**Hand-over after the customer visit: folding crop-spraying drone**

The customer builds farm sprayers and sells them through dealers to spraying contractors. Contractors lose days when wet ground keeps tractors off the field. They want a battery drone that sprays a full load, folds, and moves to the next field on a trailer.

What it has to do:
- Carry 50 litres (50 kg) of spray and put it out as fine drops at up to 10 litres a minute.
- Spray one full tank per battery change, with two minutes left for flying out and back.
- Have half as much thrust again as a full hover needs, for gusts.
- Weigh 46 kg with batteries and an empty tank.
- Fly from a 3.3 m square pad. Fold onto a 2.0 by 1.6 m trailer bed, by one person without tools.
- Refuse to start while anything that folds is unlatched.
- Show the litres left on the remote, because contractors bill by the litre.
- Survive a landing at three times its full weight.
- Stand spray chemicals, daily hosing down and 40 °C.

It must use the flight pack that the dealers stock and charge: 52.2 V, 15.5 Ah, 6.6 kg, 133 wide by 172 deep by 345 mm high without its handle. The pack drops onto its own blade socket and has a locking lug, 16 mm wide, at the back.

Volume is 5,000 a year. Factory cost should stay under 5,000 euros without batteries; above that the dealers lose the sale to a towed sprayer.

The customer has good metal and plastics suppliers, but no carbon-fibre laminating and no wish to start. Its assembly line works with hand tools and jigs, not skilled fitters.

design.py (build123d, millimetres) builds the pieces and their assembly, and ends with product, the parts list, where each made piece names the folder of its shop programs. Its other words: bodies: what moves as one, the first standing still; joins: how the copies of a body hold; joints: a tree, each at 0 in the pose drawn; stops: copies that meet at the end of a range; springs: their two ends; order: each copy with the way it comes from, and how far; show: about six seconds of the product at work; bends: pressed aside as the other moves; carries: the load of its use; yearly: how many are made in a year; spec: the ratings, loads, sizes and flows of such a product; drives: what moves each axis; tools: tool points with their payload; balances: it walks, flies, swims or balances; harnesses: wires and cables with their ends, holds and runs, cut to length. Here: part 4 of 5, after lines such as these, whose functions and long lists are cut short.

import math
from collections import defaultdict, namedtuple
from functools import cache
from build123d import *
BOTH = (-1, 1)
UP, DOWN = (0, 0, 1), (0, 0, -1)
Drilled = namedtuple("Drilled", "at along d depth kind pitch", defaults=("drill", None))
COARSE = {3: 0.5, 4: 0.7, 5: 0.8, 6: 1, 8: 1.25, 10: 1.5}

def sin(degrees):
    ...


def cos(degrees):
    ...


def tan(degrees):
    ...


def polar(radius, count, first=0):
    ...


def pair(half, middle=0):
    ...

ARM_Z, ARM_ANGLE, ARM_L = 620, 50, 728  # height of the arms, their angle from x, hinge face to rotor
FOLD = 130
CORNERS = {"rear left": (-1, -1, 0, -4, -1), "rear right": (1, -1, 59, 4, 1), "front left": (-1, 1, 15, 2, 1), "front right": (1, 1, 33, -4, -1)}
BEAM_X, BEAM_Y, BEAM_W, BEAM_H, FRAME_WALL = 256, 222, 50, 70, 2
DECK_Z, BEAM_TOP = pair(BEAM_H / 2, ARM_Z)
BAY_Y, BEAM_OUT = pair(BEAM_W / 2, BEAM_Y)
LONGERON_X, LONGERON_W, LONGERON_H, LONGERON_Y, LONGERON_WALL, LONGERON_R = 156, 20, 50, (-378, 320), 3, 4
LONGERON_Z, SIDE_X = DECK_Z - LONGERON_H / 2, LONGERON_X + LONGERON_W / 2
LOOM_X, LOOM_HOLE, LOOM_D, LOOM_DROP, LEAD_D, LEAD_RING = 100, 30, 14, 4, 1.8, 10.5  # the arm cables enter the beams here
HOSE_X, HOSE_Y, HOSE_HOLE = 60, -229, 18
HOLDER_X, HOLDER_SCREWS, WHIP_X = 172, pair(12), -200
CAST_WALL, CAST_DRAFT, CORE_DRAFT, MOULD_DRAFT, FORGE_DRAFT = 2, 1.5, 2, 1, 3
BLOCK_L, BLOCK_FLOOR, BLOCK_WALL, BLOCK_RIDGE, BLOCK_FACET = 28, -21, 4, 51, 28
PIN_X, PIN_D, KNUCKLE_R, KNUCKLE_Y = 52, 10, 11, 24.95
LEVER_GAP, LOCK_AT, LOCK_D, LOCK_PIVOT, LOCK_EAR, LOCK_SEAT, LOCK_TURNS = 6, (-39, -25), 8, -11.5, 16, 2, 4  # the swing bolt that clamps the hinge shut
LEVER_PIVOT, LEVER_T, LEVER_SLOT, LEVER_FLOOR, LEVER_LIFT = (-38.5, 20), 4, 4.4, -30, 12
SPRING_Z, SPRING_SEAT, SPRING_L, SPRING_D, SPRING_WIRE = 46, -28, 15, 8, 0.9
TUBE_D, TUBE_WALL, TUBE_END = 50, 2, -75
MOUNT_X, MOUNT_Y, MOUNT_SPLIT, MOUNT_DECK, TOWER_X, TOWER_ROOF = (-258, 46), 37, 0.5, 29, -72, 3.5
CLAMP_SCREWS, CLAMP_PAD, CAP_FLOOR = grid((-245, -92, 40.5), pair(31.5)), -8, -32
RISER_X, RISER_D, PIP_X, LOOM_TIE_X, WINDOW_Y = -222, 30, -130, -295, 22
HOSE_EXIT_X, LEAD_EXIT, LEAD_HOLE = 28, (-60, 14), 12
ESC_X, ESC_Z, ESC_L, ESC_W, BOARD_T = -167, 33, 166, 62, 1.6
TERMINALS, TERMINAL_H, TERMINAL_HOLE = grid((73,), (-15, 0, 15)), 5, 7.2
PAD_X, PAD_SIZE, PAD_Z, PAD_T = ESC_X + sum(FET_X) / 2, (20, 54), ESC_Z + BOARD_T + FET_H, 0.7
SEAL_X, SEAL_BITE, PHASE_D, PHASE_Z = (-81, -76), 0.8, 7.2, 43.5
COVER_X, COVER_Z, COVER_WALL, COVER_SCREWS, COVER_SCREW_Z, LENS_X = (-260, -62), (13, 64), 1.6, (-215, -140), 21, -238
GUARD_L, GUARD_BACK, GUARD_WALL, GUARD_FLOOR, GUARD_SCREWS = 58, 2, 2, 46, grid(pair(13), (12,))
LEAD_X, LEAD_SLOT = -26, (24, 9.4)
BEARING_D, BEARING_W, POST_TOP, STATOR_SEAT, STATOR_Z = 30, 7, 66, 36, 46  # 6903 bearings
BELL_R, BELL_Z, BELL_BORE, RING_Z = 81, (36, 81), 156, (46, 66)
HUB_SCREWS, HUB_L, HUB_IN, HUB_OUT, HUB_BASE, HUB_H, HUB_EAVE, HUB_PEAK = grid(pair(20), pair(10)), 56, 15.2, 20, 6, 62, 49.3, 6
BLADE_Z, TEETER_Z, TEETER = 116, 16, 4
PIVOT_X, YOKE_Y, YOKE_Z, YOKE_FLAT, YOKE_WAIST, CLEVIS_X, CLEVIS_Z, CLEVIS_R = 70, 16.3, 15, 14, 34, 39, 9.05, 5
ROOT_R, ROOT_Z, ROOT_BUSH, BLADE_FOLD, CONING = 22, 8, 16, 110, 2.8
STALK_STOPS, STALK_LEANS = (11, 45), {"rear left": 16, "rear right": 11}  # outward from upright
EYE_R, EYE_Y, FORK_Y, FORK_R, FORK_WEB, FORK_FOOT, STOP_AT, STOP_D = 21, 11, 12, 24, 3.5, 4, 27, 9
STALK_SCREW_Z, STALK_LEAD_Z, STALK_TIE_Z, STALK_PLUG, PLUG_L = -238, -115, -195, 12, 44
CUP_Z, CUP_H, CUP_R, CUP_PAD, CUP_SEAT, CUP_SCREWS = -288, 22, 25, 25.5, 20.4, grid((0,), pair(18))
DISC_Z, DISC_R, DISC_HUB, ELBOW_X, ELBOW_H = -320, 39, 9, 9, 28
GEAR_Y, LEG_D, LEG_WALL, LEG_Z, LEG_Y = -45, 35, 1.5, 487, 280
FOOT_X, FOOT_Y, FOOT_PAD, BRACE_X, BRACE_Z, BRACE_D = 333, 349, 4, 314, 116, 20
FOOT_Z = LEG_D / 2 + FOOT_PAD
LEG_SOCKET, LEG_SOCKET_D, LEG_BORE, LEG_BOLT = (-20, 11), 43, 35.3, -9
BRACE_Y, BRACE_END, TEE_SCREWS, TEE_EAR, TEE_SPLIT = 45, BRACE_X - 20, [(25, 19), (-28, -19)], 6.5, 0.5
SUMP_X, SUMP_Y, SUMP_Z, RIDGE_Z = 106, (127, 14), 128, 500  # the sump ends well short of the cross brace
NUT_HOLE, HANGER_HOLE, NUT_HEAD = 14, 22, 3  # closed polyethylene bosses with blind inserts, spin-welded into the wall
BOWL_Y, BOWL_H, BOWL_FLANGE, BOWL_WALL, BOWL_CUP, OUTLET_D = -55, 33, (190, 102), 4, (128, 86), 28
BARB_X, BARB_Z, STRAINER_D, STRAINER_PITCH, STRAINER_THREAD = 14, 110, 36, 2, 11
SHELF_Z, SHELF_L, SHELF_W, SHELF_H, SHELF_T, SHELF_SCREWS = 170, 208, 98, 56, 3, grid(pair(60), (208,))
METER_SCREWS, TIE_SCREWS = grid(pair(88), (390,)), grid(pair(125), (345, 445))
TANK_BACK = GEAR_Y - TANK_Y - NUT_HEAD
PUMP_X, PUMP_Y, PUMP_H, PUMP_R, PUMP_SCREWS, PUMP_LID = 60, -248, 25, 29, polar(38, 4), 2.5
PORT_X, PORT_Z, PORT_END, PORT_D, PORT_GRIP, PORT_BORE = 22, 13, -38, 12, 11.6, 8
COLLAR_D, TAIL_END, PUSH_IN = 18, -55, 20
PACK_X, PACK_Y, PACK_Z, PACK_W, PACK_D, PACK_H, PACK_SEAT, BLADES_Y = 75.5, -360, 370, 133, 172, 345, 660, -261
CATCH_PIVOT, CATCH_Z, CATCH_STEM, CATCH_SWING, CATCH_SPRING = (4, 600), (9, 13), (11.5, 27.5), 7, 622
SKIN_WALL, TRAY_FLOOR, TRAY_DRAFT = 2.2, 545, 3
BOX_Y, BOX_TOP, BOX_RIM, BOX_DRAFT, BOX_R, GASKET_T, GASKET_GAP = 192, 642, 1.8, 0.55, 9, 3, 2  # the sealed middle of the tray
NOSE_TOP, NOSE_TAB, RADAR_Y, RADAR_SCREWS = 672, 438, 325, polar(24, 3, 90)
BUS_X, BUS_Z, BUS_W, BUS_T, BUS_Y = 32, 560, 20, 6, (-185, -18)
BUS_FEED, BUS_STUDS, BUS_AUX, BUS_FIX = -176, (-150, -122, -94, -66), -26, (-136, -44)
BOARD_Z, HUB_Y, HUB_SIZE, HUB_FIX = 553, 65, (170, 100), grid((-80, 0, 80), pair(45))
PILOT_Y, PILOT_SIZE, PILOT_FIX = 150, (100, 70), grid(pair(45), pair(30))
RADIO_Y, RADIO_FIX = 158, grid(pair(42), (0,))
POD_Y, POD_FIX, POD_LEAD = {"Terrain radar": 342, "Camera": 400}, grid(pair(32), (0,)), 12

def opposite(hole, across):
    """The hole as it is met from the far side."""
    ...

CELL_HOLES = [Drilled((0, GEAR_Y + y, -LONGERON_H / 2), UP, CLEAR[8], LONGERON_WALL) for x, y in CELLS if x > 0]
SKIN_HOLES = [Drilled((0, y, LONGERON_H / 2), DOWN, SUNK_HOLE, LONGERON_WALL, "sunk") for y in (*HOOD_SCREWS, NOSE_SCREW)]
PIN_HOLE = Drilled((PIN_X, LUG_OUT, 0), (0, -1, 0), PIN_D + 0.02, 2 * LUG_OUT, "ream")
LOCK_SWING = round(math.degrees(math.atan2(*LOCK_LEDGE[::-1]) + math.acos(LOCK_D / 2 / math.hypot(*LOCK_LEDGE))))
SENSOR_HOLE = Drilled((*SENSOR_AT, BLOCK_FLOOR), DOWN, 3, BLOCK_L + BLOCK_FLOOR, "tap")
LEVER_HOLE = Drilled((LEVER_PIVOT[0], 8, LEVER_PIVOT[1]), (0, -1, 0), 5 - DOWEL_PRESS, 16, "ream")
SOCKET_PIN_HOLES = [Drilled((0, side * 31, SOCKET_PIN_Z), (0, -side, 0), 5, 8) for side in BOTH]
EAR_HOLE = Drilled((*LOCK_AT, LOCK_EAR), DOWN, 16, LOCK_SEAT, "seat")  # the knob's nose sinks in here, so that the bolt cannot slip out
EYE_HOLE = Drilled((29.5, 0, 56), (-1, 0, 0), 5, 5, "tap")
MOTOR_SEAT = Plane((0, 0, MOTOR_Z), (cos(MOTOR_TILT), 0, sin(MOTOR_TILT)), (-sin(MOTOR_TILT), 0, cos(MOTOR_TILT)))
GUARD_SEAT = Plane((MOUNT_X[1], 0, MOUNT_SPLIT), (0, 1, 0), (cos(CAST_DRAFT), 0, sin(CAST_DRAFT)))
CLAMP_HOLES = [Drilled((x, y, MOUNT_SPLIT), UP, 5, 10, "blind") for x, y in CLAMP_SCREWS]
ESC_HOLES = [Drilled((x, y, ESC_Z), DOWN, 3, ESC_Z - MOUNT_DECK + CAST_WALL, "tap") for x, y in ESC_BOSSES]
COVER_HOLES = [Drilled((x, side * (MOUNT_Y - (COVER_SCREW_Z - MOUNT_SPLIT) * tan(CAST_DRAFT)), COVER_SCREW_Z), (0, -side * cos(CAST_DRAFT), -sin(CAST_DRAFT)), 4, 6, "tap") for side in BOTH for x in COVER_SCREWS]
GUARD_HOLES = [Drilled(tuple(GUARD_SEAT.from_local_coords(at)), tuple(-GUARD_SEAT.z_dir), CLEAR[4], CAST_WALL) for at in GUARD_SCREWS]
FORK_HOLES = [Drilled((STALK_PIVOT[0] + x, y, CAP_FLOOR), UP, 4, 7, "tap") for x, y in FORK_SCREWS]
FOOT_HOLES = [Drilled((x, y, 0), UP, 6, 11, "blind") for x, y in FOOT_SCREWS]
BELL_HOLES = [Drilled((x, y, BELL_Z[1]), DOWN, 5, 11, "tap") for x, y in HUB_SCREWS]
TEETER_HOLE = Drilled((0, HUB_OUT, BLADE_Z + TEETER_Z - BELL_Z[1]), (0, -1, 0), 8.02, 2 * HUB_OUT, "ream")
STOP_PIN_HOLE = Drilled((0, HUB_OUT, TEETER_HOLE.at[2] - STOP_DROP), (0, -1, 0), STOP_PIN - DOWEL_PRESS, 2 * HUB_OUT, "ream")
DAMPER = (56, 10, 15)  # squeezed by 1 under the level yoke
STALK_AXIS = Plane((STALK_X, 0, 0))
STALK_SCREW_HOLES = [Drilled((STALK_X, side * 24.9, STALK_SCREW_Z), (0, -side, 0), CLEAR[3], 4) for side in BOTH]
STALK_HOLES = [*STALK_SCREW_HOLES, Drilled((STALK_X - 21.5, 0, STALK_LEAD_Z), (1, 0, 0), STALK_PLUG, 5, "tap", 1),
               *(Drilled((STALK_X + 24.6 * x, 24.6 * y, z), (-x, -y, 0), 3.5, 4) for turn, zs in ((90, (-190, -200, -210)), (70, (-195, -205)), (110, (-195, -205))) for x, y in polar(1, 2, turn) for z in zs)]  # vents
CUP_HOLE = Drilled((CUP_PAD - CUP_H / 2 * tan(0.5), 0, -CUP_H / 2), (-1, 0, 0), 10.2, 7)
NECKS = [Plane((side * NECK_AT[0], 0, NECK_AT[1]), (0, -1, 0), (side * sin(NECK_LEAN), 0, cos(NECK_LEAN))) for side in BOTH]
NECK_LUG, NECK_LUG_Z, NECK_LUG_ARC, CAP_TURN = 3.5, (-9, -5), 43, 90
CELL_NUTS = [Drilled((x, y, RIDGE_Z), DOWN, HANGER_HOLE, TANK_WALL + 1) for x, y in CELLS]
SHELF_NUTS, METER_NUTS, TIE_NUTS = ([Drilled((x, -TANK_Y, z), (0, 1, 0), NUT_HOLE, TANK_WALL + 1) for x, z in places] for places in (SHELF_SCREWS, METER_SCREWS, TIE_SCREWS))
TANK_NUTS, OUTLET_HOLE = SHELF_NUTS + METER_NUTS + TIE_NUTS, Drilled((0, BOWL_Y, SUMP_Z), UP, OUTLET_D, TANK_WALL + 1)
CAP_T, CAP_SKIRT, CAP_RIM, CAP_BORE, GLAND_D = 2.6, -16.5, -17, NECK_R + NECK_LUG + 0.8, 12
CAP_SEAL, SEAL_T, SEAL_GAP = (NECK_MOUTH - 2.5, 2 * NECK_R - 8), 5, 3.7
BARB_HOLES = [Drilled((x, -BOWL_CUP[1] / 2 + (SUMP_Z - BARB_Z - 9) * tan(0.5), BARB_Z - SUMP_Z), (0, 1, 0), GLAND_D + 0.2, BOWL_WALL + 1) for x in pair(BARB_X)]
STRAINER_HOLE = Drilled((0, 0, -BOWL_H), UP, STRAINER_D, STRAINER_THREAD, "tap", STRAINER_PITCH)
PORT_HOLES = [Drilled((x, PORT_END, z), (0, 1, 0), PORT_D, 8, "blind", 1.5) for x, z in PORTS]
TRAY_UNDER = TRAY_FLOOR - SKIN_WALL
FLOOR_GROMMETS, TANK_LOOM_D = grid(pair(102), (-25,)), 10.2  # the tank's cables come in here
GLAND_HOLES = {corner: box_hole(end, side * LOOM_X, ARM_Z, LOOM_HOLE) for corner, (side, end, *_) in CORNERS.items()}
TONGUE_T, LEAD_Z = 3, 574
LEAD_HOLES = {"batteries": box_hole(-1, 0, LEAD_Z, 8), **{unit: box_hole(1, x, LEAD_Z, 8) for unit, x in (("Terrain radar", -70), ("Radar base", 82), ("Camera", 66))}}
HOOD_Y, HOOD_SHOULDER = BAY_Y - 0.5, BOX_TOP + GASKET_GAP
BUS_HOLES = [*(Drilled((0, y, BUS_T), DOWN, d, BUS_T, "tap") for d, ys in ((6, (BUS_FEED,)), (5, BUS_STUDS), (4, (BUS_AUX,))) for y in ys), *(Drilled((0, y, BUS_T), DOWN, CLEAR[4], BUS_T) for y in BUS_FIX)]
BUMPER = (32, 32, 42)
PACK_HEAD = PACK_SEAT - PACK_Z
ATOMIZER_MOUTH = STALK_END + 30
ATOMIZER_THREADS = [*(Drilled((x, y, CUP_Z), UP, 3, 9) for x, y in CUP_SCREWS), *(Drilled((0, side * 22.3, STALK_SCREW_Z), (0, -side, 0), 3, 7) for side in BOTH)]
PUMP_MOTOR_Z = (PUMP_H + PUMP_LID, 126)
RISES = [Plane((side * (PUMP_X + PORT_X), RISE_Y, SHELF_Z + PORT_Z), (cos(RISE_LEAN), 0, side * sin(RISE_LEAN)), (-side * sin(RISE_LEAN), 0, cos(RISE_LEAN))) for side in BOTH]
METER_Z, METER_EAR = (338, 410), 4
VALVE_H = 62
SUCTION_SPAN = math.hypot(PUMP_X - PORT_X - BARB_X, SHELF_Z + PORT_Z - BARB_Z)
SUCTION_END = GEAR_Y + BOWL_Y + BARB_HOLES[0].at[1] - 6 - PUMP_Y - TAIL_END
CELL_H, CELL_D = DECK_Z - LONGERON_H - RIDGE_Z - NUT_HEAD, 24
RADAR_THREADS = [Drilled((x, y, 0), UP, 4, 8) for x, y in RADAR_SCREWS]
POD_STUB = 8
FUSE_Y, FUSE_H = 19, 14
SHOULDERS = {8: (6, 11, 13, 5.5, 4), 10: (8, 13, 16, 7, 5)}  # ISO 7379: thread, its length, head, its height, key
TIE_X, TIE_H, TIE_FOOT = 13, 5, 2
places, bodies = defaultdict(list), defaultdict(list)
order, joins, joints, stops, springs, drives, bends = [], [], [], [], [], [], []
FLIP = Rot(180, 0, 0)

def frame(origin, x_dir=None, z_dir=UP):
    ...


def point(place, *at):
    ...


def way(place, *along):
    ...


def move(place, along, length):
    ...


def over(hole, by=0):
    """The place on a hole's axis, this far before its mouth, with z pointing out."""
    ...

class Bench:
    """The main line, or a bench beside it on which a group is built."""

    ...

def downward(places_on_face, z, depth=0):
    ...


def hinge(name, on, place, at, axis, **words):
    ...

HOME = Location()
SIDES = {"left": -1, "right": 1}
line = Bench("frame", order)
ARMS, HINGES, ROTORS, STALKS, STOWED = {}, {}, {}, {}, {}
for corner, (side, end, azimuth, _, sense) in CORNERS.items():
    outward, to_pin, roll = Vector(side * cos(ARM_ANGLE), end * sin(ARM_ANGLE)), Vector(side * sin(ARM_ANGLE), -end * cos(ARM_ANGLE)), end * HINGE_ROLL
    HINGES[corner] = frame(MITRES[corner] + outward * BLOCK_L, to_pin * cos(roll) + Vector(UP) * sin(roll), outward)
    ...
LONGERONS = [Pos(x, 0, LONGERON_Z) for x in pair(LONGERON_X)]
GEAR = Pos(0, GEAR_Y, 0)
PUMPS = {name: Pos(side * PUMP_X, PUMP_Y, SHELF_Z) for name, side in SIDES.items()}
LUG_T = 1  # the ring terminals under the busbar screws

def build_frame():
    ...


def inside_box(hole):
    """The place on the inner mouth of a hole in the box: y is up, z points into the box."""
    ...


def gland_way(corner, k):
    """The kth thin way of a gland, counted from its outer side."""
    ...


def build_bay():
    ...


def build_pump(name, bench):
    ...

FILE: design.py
def build_tank():
    bench = Bench("frame")
    tank = bench.put("Tank", GEAR)
    for piece, holes in (("Hanger boss", CELL_NUTS), ("Weld boss", TANK_NUTS)):
        for hole in holes:
            bench.put(piece, GEAR * over(hole), travel=25, join=("weld", tank))
    bowl = GEAR * Pos(*OUTLET_HOLE.at)
    bench.put("Outlet valve", bowl, DOWN, join=("weld", tank))
    outlet, barbs = Bench("frame"), []
    outlet.put("Outlet bowl", bowl, join=("weld", tank))  # by hot plate
    for hole in BARB_HOLES:
        seat = bowl * frame(hole.at, (1, 0, 0), (0, -1, 0))
        barbs.append(outlet.put("Hose barb", seat))
        outlet.put("Back nut", seat * Pos(0, 0, -BOWL_WALL - 0.15), path=[[0, 9, 0], [0, 0, 40]])
    bench.take("outlet", outlet, DOWN, 40)
    bench.put("Strainer", bowl * Pos(*STRAINER_HOLE.at), DOWN)
    for x, z in TIE_SCREWS:
        bench.put("Tie mount", frame((x, TANK_BACK, z), (-x, 0, 0), (0, -1, 0)), travel=10)
    bench.screws("Button screw M6x16", GEAR, TIE_NUTS, NUT_HEAD + TIE_FOOT)
    for hole in CELL_NUTS:
        bench.put("Load cell", GEAR * over(hole, NUT_HEAD))
    bench.put("Pump shelf", Pos(0, TANK_BACK, SHELF_Z), (0, -1, 0))
    bench.screws("Button screw M6x16", GEAR, SHELF_NUTS, NUT_HEAD + SHELF_T)
    meter = bench.put("Flow meter", HOME, (0, -1, 0))
    bench.screws("Button screw M6x16", GEAR, METER_NUTS, NUT_HEAD + METER_EAR)
    for (name, side), rise, barb in zip(SIDES.items(), RISES, barbs):
        build_pump(name, bench)
        inlet = bench.put("Pump barb", PUMPS[name] * over(PORT_HOLES[side < 0]), travel=12)
        elbow = bench.put("Pump elbow", rise.location, (0, -1, 0))
        bench.put("Delivery hose", rise.location, join=("press", elbow, meter), in_place="threaded")  # bowed by hand into both sockets
        port = Vector(side * (PUMP_X - PORT_X), PUMP_Y + TAIL_END, SHELF_Z + PORT_Z)
        across = Vector(side * BARB_X, port.Y, BARB_Z) - port
        bend, hose = frame(port, across, across.cross(Vector(0, 1, 0))), Bench("frame")
        suction = hose.put("Suction hose", bend, join=("press", inlet, barb))
        for x, y in ((0, 2), (SUCTION_SPAN, SUCTION_END - 12)):
            hose.put("Hose clamp", bend * frame((x, y, 0), z_dir=(0, 1, 0)), travel=14, join=("clamp", suction))
        bench.take(f"{name} suction hose", hose, (0, -1, 0), 25)
        bench.put("Valve", Pos(side * HOSE_X, HOSE_Y, METER_Z[1]), travel=15)
    line.take("tank unit", bench, DOWN, 120)
    for place in LONGERONS:
        line.screws("Cap screw M8x16", place, [opposite(hole, hole.depth) for hole in CELL_HOLES], 0, sunk=LONGERON_H)
    for name, neck in zip(SIDES, NECKS):
        body, place = f"{name} cap", GEAR * neck.location * Pos(0, 0, SEAL_GAP)
        lid = Bench(body)
        cap = lid.put("Filler cap", place)
        seal = lid.put("Cap seal", place * FLIP, travel=12, join=("press", cap))
        lid.put("Cap valve", place * Pos(0, 0, CAP_T))
        lid.put("Back nut", place, DOWN)
        line.take(f"{name} filler cap", lid, way(place, *UP), 30)
        line.steps[-1]["turn"] = {"at": point(place, 0, 0, 0), "axis": way(place, *UP), "angle": CAP_TURN}
        hinge(body, "frame", place, (0, 0, -SEAL_GAP - 1.5), UP, range=[0, CAP_TURN], holds_by=[seal, tank])  # at the open end it lifts off
        stops.extend({"joint": body, "at": at, "between": [cap, tank]} for at in (0, CAP_TURN))


def build_gear():
    sides = [GEAR * Rot(0, 0, 180), GEAR]
    hoops = [line.put("Landing hoop", place, (1, 0, 0), 60) for place in sides]
    for place, hoop in zip(sides, hoops):
        across = LEG_SOCKET_D - 2 * (-LEG_BOLT - 4.5) * tan(CAST_DRAFT)
        line.bolts("Cap screw M5x50", "Lock nut M5", place, [Drilled((SIDE_X + LEG_BOLT, y, LEG_Z - across / 2), UP, 0, across) for y in pair(LEG_Y)], nut_way=[move(place, (-1, 0, 0), 60)])
        for y in pair(FOOT_Y):
            line.put("Foot pad", place * frame((FOOT_X, y, FOOT_Z), (1, 0, 0), (0, -1, 0)), (0, -1, 0), join=("glue", hoop))
    tees = [place * Pos(BRACE_X, side * BRACE_Y, BRACE_Z) for side, place in zip(BOTH, sides)]
    uppers = [line.put("Tee clamp", tee, travel=25, join=("clamp", hoop)) for tee, hoop in zip(tees, hoops)]
    brace = line.put("Cross brace", GEAR * frame((0, BRACE_Y, BRACE_Z), UP, (1, 0, 0)), (-1, 0, 0), join=("clamp", *uppers))
    for tee, hoop in zip(tees, hoops):
        line.put("Tee clamp", tee * FLIP, join=("clamp", hoop, brace))
        for half in (tee, tee * FLIP):
            line.screws("Cap screw M4x12", half, downward(TEE_SCREWS, TEE_EAR), 0)


def build_motor(corner):
    arm, rotor, place = f"{corner} arm", f"{corner} rotor", ARMS[corner] * MOTOR_SEAT.location
    motor, bell = Bench(arm), Bench(rotor)
    cup = bell.put("Motor bell", ROTORS[corner])
    shaft = bell.put("Motor shaft", ROTORS[corner], travel=90, join=("press", cup))
    magnets = bell.put("Magnet ring", ROTORS[corner], DOWN, 75, join=("glue", cup))
    base = motor.put("Motor base", place)
    for z, comes in ((0, DOWN), (POST_TOP - BEARING_W, UP)):
        outer = motor.put("Bearing outer ring", place * Pos(0, 0, z), comes, 15, join=("press", base))
        motor.steps.pop()
        motor.put("Bearing inner ring", place * Pos(0, 0, z), comes, 15, rotor, ("press", shaft))
        motor.steps[-1]["put"].append(outer)
    stator = motor.put("Stator", place, travel=75, join=("glue", base))
    motor.put("Wave spring", place, travel=10, body=rotor)
    motor.take(f"{corner} bell", bell, way(place, *UP), 80)
    motor.put("Circlip", place, DOWN, 10, rotor, ("snap", shaft))
    hinge(rotor, arm, place, (0, 0, POST_TOP / 2), (0, 0, CORNERS[corner][4]))
    drives.append({"joint": rotor, "by": [stator, magnets], "rated": 17, "peak": 27, "speed": 16400})  # full tank: 14 N m at 1990 rpm; sized for 465 N of thrust, capped at 439 N
    return motor

def build_arm(corner, n):
    side, end, *_ = CORNERS[corner]
    body, root, tip = f"{corner} arm", HINGES[corner], ARMS[corner]
    block = f"Rear hinge block-{n}" if end < 0 else f"Front hinge block-{n - 2}"
    head, arm = Bench(body), Bench(body)
    mount = head.put("Motor mount", tip)
    nose = tip * GUARD_SEAT.location
    head.put("Guard back", nose)
    guard = head.put("Guard", nose)
    head.screws("Tapping screw 4.2x16", tip, [opposite(hole, CAST_WALL) for hole in GUARD_HOLES], 0)
    head.put("Guard panel", nose * Pos(0, 0, GUARD_FLOOR), join=("glue", guard))
    head.take(f"{corner} motor", build_motor(corner), way(tip * MOTOR_SEAT.location, *UP), 40)
    head.screws("Cap screw M6x12", tip * MOTOR_SEAT.location, FOOT_HOLES, TOWER_ROOF)
    socket = arm.put("Arm socket", root)
    for y in pair(KNUCKLE_Y):
        arm.put("Hinge bush", root * frame((PIN_X, y, 0), z_dir=(0, y, 0)), travel=20, join=("press", socket))
    tube = arm.put("Left arm tube" if side < 0 else "Right arm tube", tip, (1, 0, 0), 70, join=("glue", socket))
    for hole in SOCKET_PIN_HOLES:
        arm.put("Socket pin", root * over(hole, -hole.depth), travel=12, join=("press", socket))
    arm.take(f"{corner} tip", head, UP, 110)
    line.take(f"{corner} arm unit", arm, way(root, *UP), 40)
    pin = root * over(PIN_HOLE, -PIN_HOLE.depth) if way(root, 0, 1, 0)[2] > 0 else root * over(PIN_HOLE) * FLIP
    line.put("Hinge pin", pin, travel=90)
    line.put("Lock nut M8", pin * FLIP, travel=15)
    latch = f"{corner} latch"
    spring = line.put("Latch spring", root * frame((SPRING_SEAT, 0, SPRING_Z), z_dir=(-1, 0, 0)), travel=15, body=body)
    lever = line.put("Latch lever", root * Pos(0, LEVER_T / 2, 0) * Plane.XZ.location, (-1, 0, 0), 25, latch)
    line.put("Lever pin", root * over(LEVER_HOLE, -LEVER_HOLE.depth), travel=20, body=body, join=("press", socket))
    lock, nut, bolt = f"{corner} lock", f"{corner} knob", f"Swing bolt-{n}"
    knob = line.put("Lock knob", root * over(EAR_HOLE, -LOCK_SEAT), travel=26, body=nut)
    if end > 0:
        line.put("Cord eye", root * frame(EYE_HOLE.at, (0, 1, 0), (1, 0, 0)), travel=10, body=body)
    front = corner.replace("rear", "front")
    first = {**STOWED[front], f"{front} arm": FOLD} if end < 0 else {}
    hinge(body, "frame", root, (PIN_X, 0, 0), (0, 1, 0), range=[0, FOLD], after={**first, **STOWED[corner]}, holds_by=[lever, f"Latch keeper-{n}"])
    hinge(lock, "frame", root, (*LOCK_AT, LOCK_PIVOT), (0, -1, 0), range=[0, LOCK_SWING], after={nut: 360 * LOCK_TURNS}, holds_by=[knob, socket])
    hinge(nut, lock, root, EAR_HOLE.at, UP, type="screw", pitch=COARSE[LOCK_D], range=[0, 360 * LOCK_TURNS])
    hinge(latch, body, root, (LEVER_PIVOT[0], 0, LEVER_PIVOT[1]), (0, 1, 0), range=[0, LEVER_LIFT])
    stops.extend([{"joint": body, "at": 0, "between": [socket, block]}, {"joint": body, "at": FOLD, "between": [socket, block]}, {"joint": nut, "at": 0, "between": [knob, socket]},
                  {"joint": lock, "at": 0, "between": [bolt, socket]}, {"joint": lock, "at": LOCK_SWING, "between": [bolt, block]},
                  {"joint": latch, "at": 0, "between": [lever, socket]}, {"joint": latch, "at": LEVER_LIFT, "between": [lever, tube]}])
    springs.append({"copy": spring, "from": [body, point(root, SPRING_SEAT, 0, SPRING_Z)], "to": [latch, point(root, SPRING_SEAT - SPRING_L, 0, SPRING_Z)]})
    joins.extend([[mount, tube, "clamp"], [f"Mount cap-{n}", tube, "clamp"]])


def close_tip(corner, n):
    body, tip = f"{corner} arm", ARMS[corner]
    line.put("Riser sleeve", tip * Pos(RISER_X, 0, MOUNT_DECK), body=body, join=("glue", f"Motor mount-{n}"))
    line.put("Controller seal", tip, body=body, join=("glue", f"Motor mount-{n}"), path=[[0, 0, 10], move(tip, (-1, 0, 0), 22), [0, 0, 50]])
    drive, seat = Bench(body), tip * Pos(ESC_X, 0, ESC_Z)
    board = drive.put("Speed controller", seat)
    for x, y in TERMINALS:
        drive.put("Phase terminal", seat * Pos(x, y, BOARD_T), travel=10, join=("solder", board))
    line.take(f"{corner} drive", drive, UP, 40)
    line.screws("Button screw M3x6", tip, ESC_HOLES, BOARD_T, body)
    line.screws("Cap screw M5x8", seat, downward(TERMINALS, BOARD_T + TERMINAL_H), LUG_T, body)
    cap = line.put("Mount cap", tip, DOWN, 80, body)
    line.screws("Cap screw M5x16", tip, CLAMP_HOLES, MOUNT_SPLIT - CLAMP_PAD, body)
    if corner in STALKS:
        line.put("Lead grommet", tip * Pos(*LEAD_EXIT, CAP_FLOOR) * FLIP, travel=10, body=body, join=("snap", cap))
        build_stalk(corner)
    lid = Bench(body)
    cover = lid.put("Controller cover", tip)
    lid.put("Thermal pad", tip * Pos(PAD_X, 0, PAD_Z), DOWN, join=("glue", cover))
    line.take(f"{corner} lid", lid, path=[[0, 0, 15], move(tip, (-1, 0, 0), 28), [0, 0, 50]])
    line.screws("Button screw M4x6", tip, COVER_HOLES, COVER_WALL + 0.03, body)
    line.put("Lamp lens", tip * Pos(LENS_X, 0, COVER_Z[1]), body=body, join=("glue", cover))


def build_stalk(corner):
    arm, body, spinner, place = f"{corner} arm", f"{corner} stalk", f"{corner} atomizer", STALKS[corner]
    axis, pivot, bench = place * STALK_AXIS.location, place * Rot(0, STALK_LEANS[corner], 0), Bench(body)
    by = [bench.put("Atomizer motor", axis), bench.put("Atomizer shaft", axis, body=spinner)]
    bench.steps[:] = [{"put": by}]
    cup = axis * Pos(0, 0, CUP_Z)
    feed = Bench(body)
    feed.put("Feed cup", cup)
    feed.put("Feed elbow", cup * frame((CUP_PAD, 0, CUP_HOLE.at[2]), UP, (1, 0, 0)), travel=15)
    feed.put("Elbow nut", cup * frame((CUP_SEAT, 0, CUP_HOLE.at[2]), UP, (1, 0, 0)), path=[move(cup, (-1, 0, 0), 10), move(cup, UP, 25)])
    bench.take(f"{corner} feed", feed, way(cup, *DOWN), 45)
    bench.screws("Button screw M3x30", axis, ATOMIZER_THREADS[:2], CUP_H)
    bench.put("Atomizer disc", axis * Pos(0, 0, DISC_Z), DOWN, 20, spinner)
    bench.put("Lock nut M5", axis * Pos(0, 0, DISC_Z) * FLIP, travel=12, body=spinner)
    leg = Bench(body)
    stalk = leg.put("Stalk", place)
    for piece in ("Atomizer socket", "Atomizer plug"):
        leg.put(piece, place * over(STALK_HOLES[2], 0.05), travel=15)
    leg.take(f"{spinner} unit", bench, way(axis, *DOWN), 30)
    leg.screws("Button screw M3x8", place, STALK_SCREW_HOLES, 0.04)
    line.take(f"{corner} stalk unit", leg, DOWN, 60)
    for side in BOTH:
        cheek = pivot * frame((0, side * FORK_Y, 0), (-side, 0, 0), (0, side, 0))
        washer = line.put("Stalk washer", cheek * Pos(0, 0, EYE_Y - FORK_Y), body=arm)
        fork = line.put("Stalk cheek", cheek, body=arm)
    line.screws("Cap screw M4x10", ARMS[corner], FORK_HOLES, FORK_FOOT, arm)
    line.put("Cap screw M6x40", cheek * Pos(0, 0, -2 * FORK_Y - FORK_WEB) * FLIP, travel=42, body=arm)
    line.put("Spring washer", cheek * Pos(0, 0, FORK_WEB), travel=12, body=arm)  # keeps the friction as the nylon creeps
    line.put("Lock nut M6", cheek * Pos(0, 0, FORK_WEB + 1.5), travel=12, body=arm)
    swing = [lean - STALK_LEANS[corner] for lean in STALK_STOPS]
    hinge(body, arm, place, (0, 0, 0), (0, -1, 0), range=swing, holds_by=[washer, stalk])
    stops.extend({"joint": body, "at": at, "between": [stalk, fork]} for at in swing)
    hinge(spinner, body, axis, (0, 0, CUP_Z), UP)
    drives.append({"joint": spinner, "by": by, "rated": 0.24, "peak": 0.4, "speed": 84000})  # 6 L/min takes 0.22 N m at full speed


def build_rotor(corner):
    *_, teeter, sense = CORNERS[corner]
    rotor, body, place = f"{corner} rotor", f"{corner} teeter", ROTORS[corner]
    hub, hand = place * Pos(0, 0, BELL_Z[1]), "Clockwise" if sense < 0 else "Anticlockwise"
    swing = place * Pos(0, 0, BLADE_Z + TEETER_Z) * Rot(0, -teeter, 0) * Pos(0, 0, -TEETER_Z)
    saddle = line.put("Rotor hub", hub, body=rotor)
    line.screws("Cap screw M5x16", place, BELL_HOLES, HUB_BASE, rotor)
    damper = line.put("Teeter damper", hub * Pos(0, 0, HUB_BASE + DAMPER[2] / 2), travel=60, body=rotor, join=("glue", saddle))
    bench = Bench(body)
    yoke = bench.put("Rotor yoke", swing)
    for y in pair(YOKE_FLAT):
        bench.put("Teeter bush", swing * frame((0, y, TEETER_Z), z_dir=(0, y, 0)), travel=15, join=("press", yoke))
    for k in (0, 1):
        name, root = f"{corner} blade {k + 1}", swing * Rot(0, 0, 180 * k) * Pos(PIVOT_X, 0, 0)
        bushed = Bench(name)
        tang = bushed.put("Blade tang", root if sense > 0 else root * FLIP)
        core = bushed.put(f"{hand} core", root, join=("overmould", tang))
        blade = bushed.put(f"{hand} blade", root, join=("overmould", tang, core))
        bushed.put("Blade bush", root, travel=20, join=("press", tang))
        washers = [bench.put("Blade washer", root * Pos(0, 0, z), (1, 0, 0), 34) for z in (-ROOT_Z - 1, ROOT_Z)]
        bench.take(f"{name} unit", bushed, way(root, 1, 0, 0), 50)
        bench.put("Bolt shim", root * Pos(0, 0, YOKE_Z))  # the shoulder ends short, so the nut squeezes the clevis and sets the friction
        bench.put("Blade bolt", root * Pos(0, 0, 1 - YOKE_Z), travel=50)
        bench.put("Nut washer", root * Pos(0, 0, -YOKE_Z) * FLIP, travel=15)
        bench.put("Lock nut M8", root * Pos(0, 0, -YOKE_Z - 1.6) * FLIP, travel=15)
        hinge(name, body, root, (0, 0, 0), UP, range=list(pair(BLADE_FOLD)), holds_by=[washers[1], blade])
    line.take(f"{corner} rotor head", bench, way(place, *UP), 60)
    pin = hub * over(TEETER_HOLE, -TEETER_HOLE.depth)
    line.put("Teeter pin", pin, travel=55, body=rotor)
    line.put("Lock nut M6", pin * FLIP, travel=15, body=rotor)
    stop = line.put("Teeter stop", hub * over(STOP_PIN_HOLE, -STOP_PIN_HOLE.depth), travel=45, body=rotor, join=("press", saddle))
    stops.extend({"joint": body, "at": at, "between": [yoke, stop]} for at in pair(TEETER, -teeter))
    hinge(body, rotor, swing, (0, 0, TEETER_Z), (0, -1, 0), range=list(pair(TEETER, -teeter)), holds_by=[damper, yoke])
    joints.insert(-2, joints.pop())
    bends.append([damper, yoke])


def close_body():
    for x in pair(BUS_X):
        line.screws("Cap screw M5x8", Pos(x, 0, BUS_Z), BUS_HOLES[1:5], LUG_T)
    line.screws("Button screw M4x6", Pos(-BUS_X, 0, BUS_Z), BUS_HOLES[5:6], LUG_T)
    lid = Bench("frame")
    hood = lid.put("Hood", HOME)
    lid.put("Hood gasket", Pos(0, 0, HOOD_SHOULDER - GASKET_T), DOWN, 70, join=("press", hood))
    line.take("hood unit", lid, UP, 110)
    nose, place = Bench("frame"), Pos(0, RADAR_Y, NOSE_TOP)
    by = [nose.put("Radar base", place), nose.put("Radar antenna", place, body="radar")]
    nose.steps[:] = [{"put": by}]
    nose.put("Radome", place, travel=100, join=("glue", by[0]))
    nose.put("Nose cover", HOME, DOWN)
    nose.screws("Button screw M4x8", place, RADAR_THREADS, SKIN_WALL)
    line.take("nose unit", nose, UP, 110)
    hinge("radar", "frame", place, (0, 0, 20), UP)
    drives.append({"joint": "radar", "by": by, "rated": 0.03, "peak": 0.06, "speed": 5400})
    for member in LONGERONS:
        line.screws("Button screw M4x12", member, SKIN_HOLES, SKIN_WALL)
    line.bolts("Cap screw M4x16", "Lock nut M4", HOME, downward([(0, NOSE_TAB)], DECK_Z + SKIN_WALL, SKIN_WALL + 4))


def load_battery(name, side):
    body, place = f"{name} battery", Pos(side * PACK_X, PACK_Y, PACK_Z)
    pack = Bench(body)
    parts = [pack.put("Battery", place), pack.put("Battery handle", place * Pos(0, 0, PACK_H)), pack.put("Battery button", place * Pos(0, BLADES_Y - PACK_Y, PACK_H - 10))]
    for k, (x, y) in enumerate([(1, 1), (-1, 1), (-1, -1), (1, -1)]):
        edge = place * Pos(x * (PACK_W / 2 - BUMPER[0]), y * (PACK_D / 2 - BUMPER[1]), 0) * Rot(0, 0, 90 * k)
        parts += [pack.put("Battery bumper", edge * end) for end in (Pos(0, 0, PACK_H - BUMPER[2]), Pos(0, 0, BUMPER[2]) * Rot(0, 0, 90) * FLIP)]
    joins.extend([part, parts[0], "glue"] for part in parts[1:])
    order.append({"put": parts, "from": list(UP), "travel": PACK_H})
    joints.append({"name": body, "type": "slide", "on": "frame", "moves": body, "at": point(place, 0, 0, PACK_HEAD), "axis": list(UP), "range": [0, PACK_H], "comes_out": True,
                   "after": {f"{name} catch": CATCH_SWING}, "holds_by": "hand"})  # lifted by hand, it drops back on its seat, where the catch locks it in
    stops.append({"joint": body, "at": 0, "between": [parts[0], "Tail panel-1"]})  # it rests on the socket's housing in front and on its lug behind


build_frame()
build_bay()
build_tank()
build_gear()
for number, corner in enumerate(CORNERS, 1):
    build_arm(corner, number)
    close_tip(corner, number)
line.put("Transport cord", ARMS["rear left"] * frame((-315, 0, 0), DOWN, (-1, 0, 0)), body="rear left arm", join=("tie", "Left arm tube-1"), in_place="wound")
line.put("Front cord", HINGES["front left"] * Pos(0, 0, 105), body="front left arm", join=("tie", "Left arm tube-2"), in_place="wound")  # stretched from eye to eye, it holds the folded front arms in
close_body()
for corner in CORNERS:
    build_rotor(corner)
for name, side in SIDES.items():
    load_battery(name, side)


# ---------------------------------------------------------------- wiring
VOLTS, RAILS = 52.2, ("+12V_SPRAY", "+12V_PILOT", "+12V_RADAR", "+12V_CAMERA")
CAN, NAV, BRIDGE = ["CAN_H", "CAN_L"], ["NAV_H", "NAV_L"], ["+3V3", "CELL_P", "CELL_N", "GND"]
THROTTLES = [f"THROTTLE{number}" for number in range(1, len(CORNERS) + 1)]
# The boards' sockets, from J1 on: series, place on the board, nets from pin 1
HUB_SOCKETS = {"supply": ("VH", -2, -33, ["VBAT", "GND"]), "batteries": ("GH", -14, -42, NAV), "link": ("GH", 52, 39, [*RAILS[1:], "GND", "GND", "GND", *CAN, *NAV, *THROTTLES]), "meter": ("PH", 52, 12, [RAILS[0], "GND", "FLOW_L", "FLOW_R"])}
for number, (corner, (side, end, *_)) in enumerate(CORNERS.items(), 1):
    HUB_SOCKETS[f"{corner} arm"] = ("GH", side * (36 + 6 * end), -42, [*CAN, THROTTLES[number - 1], "GND"])
    HUB_SOCKETS[f"{corner} latch"] = ("GH", side * (65 + 9 * end), 36 * end - 6, [RAILS[0], "GND", f"LATCH{number}"])
    HUB_SOCKETS[f"{corner} cell"] = ("GH", side * 74, 12 + 6 * end, BRIDGE)
for name, side in SIDES.items():
    hand = name[0].upper()
    HUB_SOCKETS[f"{name} pump"] = ("XH", side * 74 - 3.75, -18, [f"VPUMP_{hand}", "GND", f"PUMP_PWM_{hand}", f"PUMP_FG_{hand}"])
    HUB_SOCKETS[f"{name} valve"] = ("PH", side * 74 - 1, -5, [RAILS[0], f"VALVE_{hand}"])
PILOT_SOCKETS = {"link": ("GH", 22, -27, HUB_SOCKETS["link"][3])}
for unit, x, y, rail in (("Radio module", -28, -27, 1), ("Terrain radar", -38, 2, 1), ("Radar base", 40, 0, 2), ("Camera", 28, 27, 3)):
    PILOT_SOCKETS[unit] = ("GH", x, y, [RAILS[rail], *NAV, "GND"])

# Supply rails
#   VBAT, 52.2 V, 260 A in hover with a full tank and 700 A for seconds: two fused packs with their own power switches, in parallel, through the socket to the busbars.
#     Each arm loom (80 A at the rear, which carries more) feeds one speed controller; its bridge drives the rotor through the phase leads, and its 10 A fuse feeds the atomizer's cable.
#     The auxiliary lead (6 A, behind a 10 A fuse on the busbar) feeds the distribution board, where a 4 A fuse feeds each pump's cable.
#   +12V_SPRAY, 1 A: the valves (low-side switches with diodes), the flow meter (pulse inputs), the latch sensors (inputs), and +3V3 for the load cells' amplifier.
#   +12V_PILOT, 1 A: the flight controller by the link lead, and from it the radio module and the terrain radar.
#   +12V_RADAR and +12V_CAMERA, 1 A each: by the link lead and the flight controller's sockets.
# Each speed controller gets its command twice, in one screened cable: by the CAN bus (250 kbit/s, which allows its stubs) and by an opto-coupled pulse line of its own.
# A second CAN bus joins the packs, the radars, the camera and the radio.
FREE = {
    "auxiliary": [70, 70],
    "batteries": [58, 145, 95],
    "link": [105],
    "Radio module": [80],
    "Radar base": [210, 135],
    "Terrain radar": [195, 185],
    "Camera": [255, 135],
    "whip": [145, 135, 140, 135, 85],
    "rtk": [230, 140, 140, 140, 75],
    "left tank": [240, 20, 90, 95, 105, 54, 54, 64, 135, 75, 95, 90],
    "right tank": [240, 20, 90, 95, 105, 54, 54, 64, 135, 75, 95, 90, 110, 90],
    "rear left arm": [98, 738, 87, 109, 175, 120, 95],
    "rear right arm": [98, 738, 87, 94, 165, 120, 95],
    "front left arm": [98, 715, 103, 155, 110, 175, 180],
    "front right arm": [98, 715, 103, 155, 93, 165, 180],
    "phase": [74],
    "rear latch": [195, 145, 140],
    "front latch": [195, 145],
    "atomizer": [430],
    "atomizer leads": [150],
    "hose": [1450, 77],
}  # the free lengths of each harness, in the order of its runs
ARM_AMPS = {"rear": 80, "front": 50}
COLOURS = {"GND": "black", "CAN_H": "yellow", "CAN_L": "green", "NAV_H": "yellow", "NAV_L": "green"}
DATA_CABLE = ("2x2x0.14 screened twisted pair robot cable", 4)
harnesses = []


def harness(name, kind, after, ends, runs, holds=None, **conductors):
    """Each run lists its ends, holds and points, and gets the free lengths between them from FREE."""
    lengths = iter(FREE.get(kind, ()))
    laid = [[item for stop in run[:-1] for item in ([stop, next(lengths, 0)] if isinstance(stop, str) else [list(stop)])] + run[-1:] for run, _ in runs]
    runs = [{"via": via, "cover": cover} if cover else via for via, (_, cover) in zip(laid, runs)]
    harnesses.append({"name": name.capitalize(), "after": after, "ends": ends, "holds": holds or {}, "runs": runs, **conductors})


def plug(board, sockets, name):
    return {"board": f"{board}-1", "ref": f"J{list(sockets).index(name) + 1}", "keyed": "by a numbered sleeve and the length of its branch", "fitted_in_place": True}


def hub_plug(name):
    return plug("Distribution board", HUB_SOCKETS, name)


def outlet(copy, place, at, out, by="lead", **words):
    return {"on": copy, "by": by, "at": point(place, *at), "out": way(place, *out), **words}


def lug(pole, y, size, out):
    return outlet(f"Busbar-{1 + (pole > 0)}", HOME, (pole * BUS_X, y, BUS_Z + BUS_T), out, f"ring M{size}", row=list(UP))


def spot(place, at, along, **words):
    return {"at": point(place, *at), "along": way(place, *along), **words}


def colour(net, pin):
    return COLOURS.get(net, "red" if net[:2] in ("+1", "+3", "VP", "VS") else ("white", "blue")[pin % 2])


def wires(start, finish, nets, size, amps):
    return [[net, f"{start}.{pin}", f"{finish}.{pin}", f"{size} {colour(net, pin)}", amps if colour(net, pin) in ("red", "black") else 0.02] for pin, net in enumerate(nets, 1)]


def cable(kind, d, start, finish, nets, amps, skip=0):
    return {"kind": kind, "d": d, "from": start, "to": finish, "cores": [[net, str(pin), str(pin + skip), colour(net, pin), load] for pin, (net, *_, load) in enumerate(wires(start, finish, nets, "", amps), 1)]}


def through_beam(corner, lift):
    """From a hinge block along the beam to its gland."""
    side, end, *_ = CORNERS[corner]
    return [(side * x, end * y, ARM_Z + lift) for x, y in ((BEAM_X - 30, BAY_Y + 14), (LOOM_X + 35, BEAM_Y))]


def sealed(corner, k):
    """A thin lead, with a smear of sealant, in its way through a gland."""
    return spot(gland_way(corner, k), (0, 0, -5), UP, by=f"Loom gland-{list(CORNERS).index(corner) + 1}")


def through_wall(unit):
    return spot(inside_box(LEAD_HOLES[unit]), (0, 0, -2), UP, by=f"Lead seal-{list(LEAD_HOLES).index(unit) + 1}")


def taped(x, y, d, along=(0, 1, 0)):
    return spot(HOME, (x, y, TRAY_FLOOR + d / 2 + 0.3), along, by="tape", on="Tray-1")


def tied(piece, n, d):
    return spot(places[piece][n - 1], (TIE_X, 0, TIE_H + d / 2 + 0.2), (0, 1, 0), tie=f"{piece}-{n}")


def wire_arm(corner, n):
    side, end, *_ = CORNERS[corner]
    root, tip, station, board, stud_y = HINGES[corner], ARMS[corner], corner.split()[0], f"Speed controller-{n}", BUS_STUDS[n - 1]
    slack = [point(tip, LOOM_TIE_X - 50 - 35 * k, 13 * cos(90 * k), 13 * sin(90 * k)) for k in range(10)]  # it pays out as the arm folds
    aft, middle, fore = (tied("Edge clip", k + 3 * (side > 0), LOOM_D) for k in (1, 2, 3))
    holds = {"fork": aft, "tape": taped(side * 58, -45, DATA_CABLE[1])} if end < 0 else {"fore": fore, "fork": middle}
    holds["tube"] = spot(tip, (LOOM_TIE_X, 0, TUBE_WALL + (LOOM_D - TUBE_D) / 2 + 0.2), (1, 0, 0), tie=f"{corner.split()[1].capitalize()} arm tube-{1 + (end > 0)}", after=f"@{corner} drive")
    holds["gland"] = spot(inside_box(GLAND_HOLES[corner]), (0, -LOOM_DROP, -5), UP, by=f"Loom gland-{n}")
    far, near = ("minus", "plus")[::side]
    to_fork, to_bus = ([], ["tape"]) if end < 0 else (["fore"], [])
    harness(f"{corner} arm loom", f"{corner} arm", f"Riser sleeve-{n}",
            {"esc": {"board": board, "ref": "J1", "out": list(DOWN)}, "plus": lug(1, stud_y, 5, (side, 0, 0)), "minus": lug(-1, stud_y, 5, (side, 0, 0)), "bus": hub_plug(f"{corner} arm")},
            [(["esc", "tube", *slack, point(root, 4, 0, -BLOCK_L), *through_beam(corner, -3), "gland", *to_fork, "fork"], "braid"), (["fork", near], None), (["fork", (side * BUS_X, stud_y, BUS_Z + 26), far], None), (["fork", *(to_bus or [(side * 100, -65, 590), (side * 60, -10, 605)]), "bus"], None)], holds,
            wires=[["VBAT", "plus.1", "esc.1", "AWG7 silicone red", ARM_AMPS[station]], ["GND", "minus.1", "esc.2", "AWG7 silicone black", ARM_AMPS[station]]],
            cables=[cable(*DATA_CABLE, "bus", "esc", [*CAN, f"{THROTTLES[n - 1]}>THROTTLE", "GND>THROTTLE_RETURN"], 0.02, 2)])
    for k, (phase, shade, (x, y)) in enumerate(zip("UVW", ("yellow", "blue", "orange"), TERMINALS)):
        harness(f"{corner} phase lead {k + 1}", "phase", f"@{corner} drive",
                {"esc": outlet(f"Phase terminal-{3 * n - 2 + k}", tip, (ESC_X + x, y, ESC_Z + BOARD_T + TERMINAL_H), (1, 0, 0), "ring M5", row=list(UP), fitted_in_place=True),
                 "motor": outlet(f"Stator-{n}", tip * MOTOR_SEAT.location, (LEAD_X, (k - 1) * (PHASE_D + 0.2), 3 - TOWER_ROOF), DOWN)},
                [(["esc", point(tip, SEAL_X[1] + 4, y, PHASE_Z), point(tip, TOWER_X + 30, 0.7 * y, 38), "motor"], None)], wires=[[phase, "esc.1", "motor.1", f"AWG6 silicone {shade}", 88]])
    harness(f"{corner} latch lead", f"{station} latch", "Radio module-1",
            {"sensor": outlet(f"Latch sensor-{n}", root * Pos(*SENSOR_HOLE.at), (4, 3, 3), (1, 0, 0)), "hub": hub_plug(f"{corner} latch")},
            [(["sensor", point(root, -12, 10, -BLOCK_L), *through_beam(corner, 8), "seal", *to_bus, "hub"], "twisted")], {"seal": sealed(corner, 0), **{name: taped(side * 74, -95, LEAD_D) for name in to_bus}},
            wires=wires("hub", "sensor", HUB_SOCKETS[f"{corner} latch"][3], "AWG26 PTFE", 0.02))
    if corner not in STALKS:
        return
    stalk, hose_x = STALKS[corner] * STALK_AXIS.location, CUP_PAD + ELBOW_X
    inlet, nets = places["Atomizer socket"][n - 1], ["VSPRAY", "GND", "SPRAY_PWM", "SPRAY_FG"]
    harness(f"{corner} atomizer cable", "atomizer", f"Stalk cheek-{2 * n}",
            {"esc": {"board": board, "ref": "J3", "out": list(DOWN)}, "plug": outlet(f"Atomizer socket-{n}", inlet, (0, 0, PLUG_L), UP, "M12 power 4", drawn=f"Atomizer plug-{n}", fitted_in_place=True)},
            [(["esc", point(tip, RISER_X + 45, 10, 4), point(tip, TUBE_END - 20, 13, 4), point(tip, *LEAD_EXIT, CAP_FLOOR + 6), point(tip, *LEAD_EXIT, CAP_FLOOR - 8), point(tip, -85, 5, -130), point(inlet, 0, 0, PLUG_L + 25), "plug"], None)],
            cables=[cable("4x0.75 PUR flex cable", 6.4, "esc", "plug", nets, 7.7)])
    harness(f"{corner} atomizer leads", "atomizer leads", f"Atomizer socket-{n}",
            {"socket": outlet(f"Atomizer socket-{n}", inlet, (0, 0, -6), DOWN), "motor": outlet(f"Atomizer motor-{n}", stalk, (0, 0, ATOMIZER_MOUTH), UP, "Deutsch 4", row=way(stalk, 0, 1, 0), fitted_in_place=True)},
            [(["socket", *(point(stalk, *at, STALK_LEAD_Z - 15 * k) for k, at in enumerate(polar(13, 4), 1)), "motor"], None)], wires=wires("socket", "motor", nets, "AWG18 silicone", 7.7))
    harness(f"{corner} spray hose", "hose", f"Stalk cheek-{2 * n}",
            {"valve": outlet(f"Valve-{n}", HOME, (side * HOSE_X, HOSE_Y, METER_Z[1] + VALVE_H), UP, "fitting"), "cup": outlet(f"Feed elbow-{n}", stalk, (hose_x, 0, CUP_Z + CUP_HOLE.at[2] + ELBOW_H), UP, "fitting")},
            [(["valve", (side * HOSE_X, HOSE_Y, DECK_Z), (side * (HOSE_X + 50), HOSE_Y - 9, ARM_Z + 4), (side * (BEAM_X - 45), -BAY_Y - 17, ARM_Z - 17), point(root, 4, 0, -BLOCK_L), point(tip, 80 - ARM_L, 0, 0), point(tip, TUBE_END, 0, 0),
               point(tip, HOSE_EXIT_X - 25, 0, 5), point(tip, HOSE_EXIT_X, 0, CAP_FLOOR), point(stalk, hose_x, 0, -60), "tie"], None), (["tie", "cup"], None)],
            {"tie": spot(stalk, (hose_x, 0, STALK_TIE_Z), DOWN, tie=f"Stalk-{n}")},
            cables=[{"kind": "brown PU hose 10x7", "d": 10, "from": "valve", "to": "cup"}])
    wire_antenna(f"RTK antenna-{n}", "rtk", places["RTK antenna"][n - 1], -23, corner, 0, [point(root, -4, 0, -BLOCK_L), *through_beam(corner, 13)])


def wire_antenna(copy, kind, place, stud_end, corner, lane, points):
    side = CORNERS[corner][0]
    tapes = {"aft": taped(side * (126 - 7 * lane), -105, LEAD_D), "middle": taped(side * (126 - 7 * lane), 30, LEAD_D), "fore": taped(side * (90 - 15 * lane), 146 - 7 * lane, LEAD_D, (1, 0, 0))}
    harness(f"{copy} coax", kind, "Radio module-1",
            {"aerial": outlet(copy, place, (0, 0, stud_end), DOWN), "radio": outlet("Radio module-1", HOME, (side * 24 * (1 - lane), RADIO_Y - 14 - 6 * lane, BOARD_Z + 16), UP, "U.FL", exit=[side, 0, 0], keyed="by a numbered sleeve")},
            [(["aerial", *points, "seal", *tapes, "radio"], None)], {"seal": sealed(corner, 1 + lane), **tapes}, cables=[{"kind": "coax", "d": LEAD_D, "from": "aerial", "to": "radio"}])


def wire_tank(name, n):
    side = SIDES[name]
    x, y = FLOOR_GROMMETS[n - 1]
    units = {f"{name} pump": (outlet(f"Pump motor-{n}", PUMPS[name], (side * 33, 0, PUMP_MOTOR_Z[1] - 16), (side, 0, 0)), "back", "4x0.34 PUR cable", 4.8, 2.3),
             f"{name} valve": (outlet(f"Valve-{n}", places["Valve"][n - 1], (side * 17, 0, 14), (side, 0, 0)), "back", "2x0.22 PUR cable", 3.4, 0.35)}
    for k, station in enumerate(("rear", "front"), 2 * n - 1):
        units[f"{station} {name} cell"] = (outlet(f"Load cell-{k}", places["Load cell"][k - 1], (-side * CELL_D / 2, 0, 12), (-side, 0, 0)), "floor", "4x0.08 screened cable", 3, 0.01)
    if side > 0:
        units["meter"] = (outlet("Flow meter-1", HOME, (78, HOSE_Y, METER_Z[0] + 22), (1, 0, 0)), "back", "4x0.14 PUR cable", 3.8, 0.1)
    ends, runs, cables = {}, [(["back", (x, TANK_BACK + 15, RIDGE_Z - 5), (x, y - 40, RIDGE_Z - 8), "floor"], "braid"), (["floor", "seal", (x, y + 22, 598), "bay"], "braid")], []
    for k, (unit, (lead, fork, kind, d, amps)) in enumerate(units.items(), 1):
        ends |= {f"unit{k}": lead, f"hub{k}": hub_plug(unit)}
        runs += [([f"unit{k}", *["low"] * (k == 1), fork], None), (["bay", f"hub{k}"], None)]
        cables.append(cable(kind, d, f"hub{k}", f"unit{k}", HUB_SOCKETS[unit][3], amps))
    harness(f"{name} tank loom", f"{name} tank", "@tank unit", ends, runs,
            {"low": tied("Tie mount", 2 * n - 1, 4.8), "back": tied("Tie mount", 2 * n, 9.2), "floor": spot(HOME, (x, y, 524), UP), "seal": spot(HOME, (x, y, TRAY_FLOOR - 1), UP, by=f"Floor grommet-{n}"), "bay": spot(HOME, (side * 95, y + 45, 600), (0, 1, 0))}, cables=cables)


def wire_bay():
    last = "Radio module-1"
    harness("auxiliary lead", "auxiliary", last, {"hub": hub_plug("supply"), "plus": outlet("Fuse holder-1", places["Fuse holder"][0], (0, FUSE_Y, FUSE_H), UP), "minus": lug(-1, BUS_AUX, 4, (0, 1, 0))},
            [(["hub", "plus"], None), (["hub", "minus"], None)], wires=[["VBAT", "plus.1", "hub.1", "AWG16 silicone red", 6], ["GND", "minus.1", "hub.2", "AWG16 silicone black", 6]])
    harness("battery data lead", "batteries", last, {"socket": outlet("Battery socket-1", HOME, (0, -BEAM_OUT - 1, LEAD_Z), (0, 1, 0)), "hub": hub_plug("batteries")},
            [(["socket", "seal", "tape", "hub"], None)], {"seal": through_wall("batteries"), "tape": taped(-11, -55, DATA_CABLE[1])}, cables=[cable("2x0.14 screened twisted pair cable", DATA_CABLE[1], "hub", "socket", NAV, 0)])
    harness("link lead", "link", "@pilot unit", {"hub": hub_plug("link"), "pilot": plug("Flight controller", PILOT_SOCKETS, "link")}, [(["hub", (50, 98, 615), "pilot"], "twisted")],
            wires=wires("hub", "pilot", HUB_SOCKETS["link"][3], "AWG26 PTFE", 0.7))
    harness("radio lead", "Radio module", "@pilot unit", {"unit": outlet("Radio module-1", HOME, (-20, RADIO_Y - 22, BOARD_Z + 11), (0, -1, 0)), "pilot": plug("Flight controller", PILOT_SOCKETS, "Radio module")},
            [(["unit", (-24, 102, 595), "pilot"], "twisted")], wires=wires("pilot", "unit", PILOT_SOCKETS["Radio module"][3], "AWG26 PTFE", 0.7))
    leads = {"Radar base": ((0, RADAR_Y, NOSE_TOP - POD_STUB), DOWN), **{pod: ((0, y, TRAY_UNDER + POD_STUB), UP) for pod, y in POD_Y.items()}}
    for unit, (at, out) in leads.items():
        harness(f"{unit} lead", unit, "@pilot unit", {"unit": outlet(f"{unit}-1", HOME, at, out), "pilot": plug("Flight controller", PILOT_SOCKETS, unit)},
                [(["unit", "seal", (1.15 * LEAD_HOLES[unit].at[0], PILOT_Y + 5, 612), "pilot"], None)], {"seal": through_wall(unit)}, cables=[cable(*DATA_CABLE, "pilot", "unit", PILOT_SOCKETS[unit][3], 0.7)])
    wire_antenna("Link antenna-1", "whip", places["Link antenna"][0], -9, "rear left", 1, [(WHIP_X + 20, -BEAM_Y, ARM_Z + 6), (-LOOM_X - 15, -BEAM_Y, ARM_Z + 8)])


wire_bay()
for number, name in enumerate(SIDES, 1):
    wire_tank(name, number)
for number, corner in enumerate(CORNERS, 1):
    wire_arm(corner, number)


# ---------------------------------------------------------------- pieces
ALLOY, DIE_CAST, NYLON, EPDM, STAINLESS = "aluminium 6061-T6", "aluminium A380", "PA6-GF30", "rubber EPDM", "stainless steel"
PAINT, DARK, GREY, RUBBER, BOARD = "#2b3034 paint", "#2a2e30 plastic", "#4a4f51 plastic", "black rubber", "green plastic"
MOTOR = "frameless brushless outrunner motor set 145 x 20, 65 KV, 52 V 4000 W"

PACK = "lithium polymer flight battery 14S 52.2 V 15.5 Ah, 25C burst, hard case, with protection board, thermistor, fuse and power switch"
SPINNER = "sealed brushless atomizer motor with driver, 52 V 400 W, 14000 rpm"
PUMP_MOTOR = "sealed brushless pump motor with driver, 52 V 120 W, 6000 rpm"
RADAR = "scanning radar core 24 GHz with spindle motor, CAN, 12 V 8 W"
SPONGE = "foam"  # closed-cell EPDM
BUSH = "filled pa6 with solid lubricant"


def bought(name, material, finish, grams, **words):
    return {"bought": name, "material": material, "finish": finish, "grams": grams, **words}


def stud(d, z0, z1, pitch=None):
    return [{"male": True, "d": d, "pitch": pitch or COARSE[d], "from": [0, 0, z0], "to": [0, 0, z1]}]


def tapped(holes):
    return [{"male": False, "d": hole.d, "pitch": hole.pitch or COARSE[hole.d], "from": list(hole.at), "to": list(Vector(hole.at) + Vector(hole.along) * hole.depth)} for hole in holes]


def shoulder_screw(d, length, grams):
    thread, long, *_ = SHOULDERS[d]
    return bought(f"shoulder screw {d} x {length}, M{thread}, ISO 7379, stainless 17-4PH", STAINLESS, STAINLESS, grams, threads=stud(thread, 0, -long))
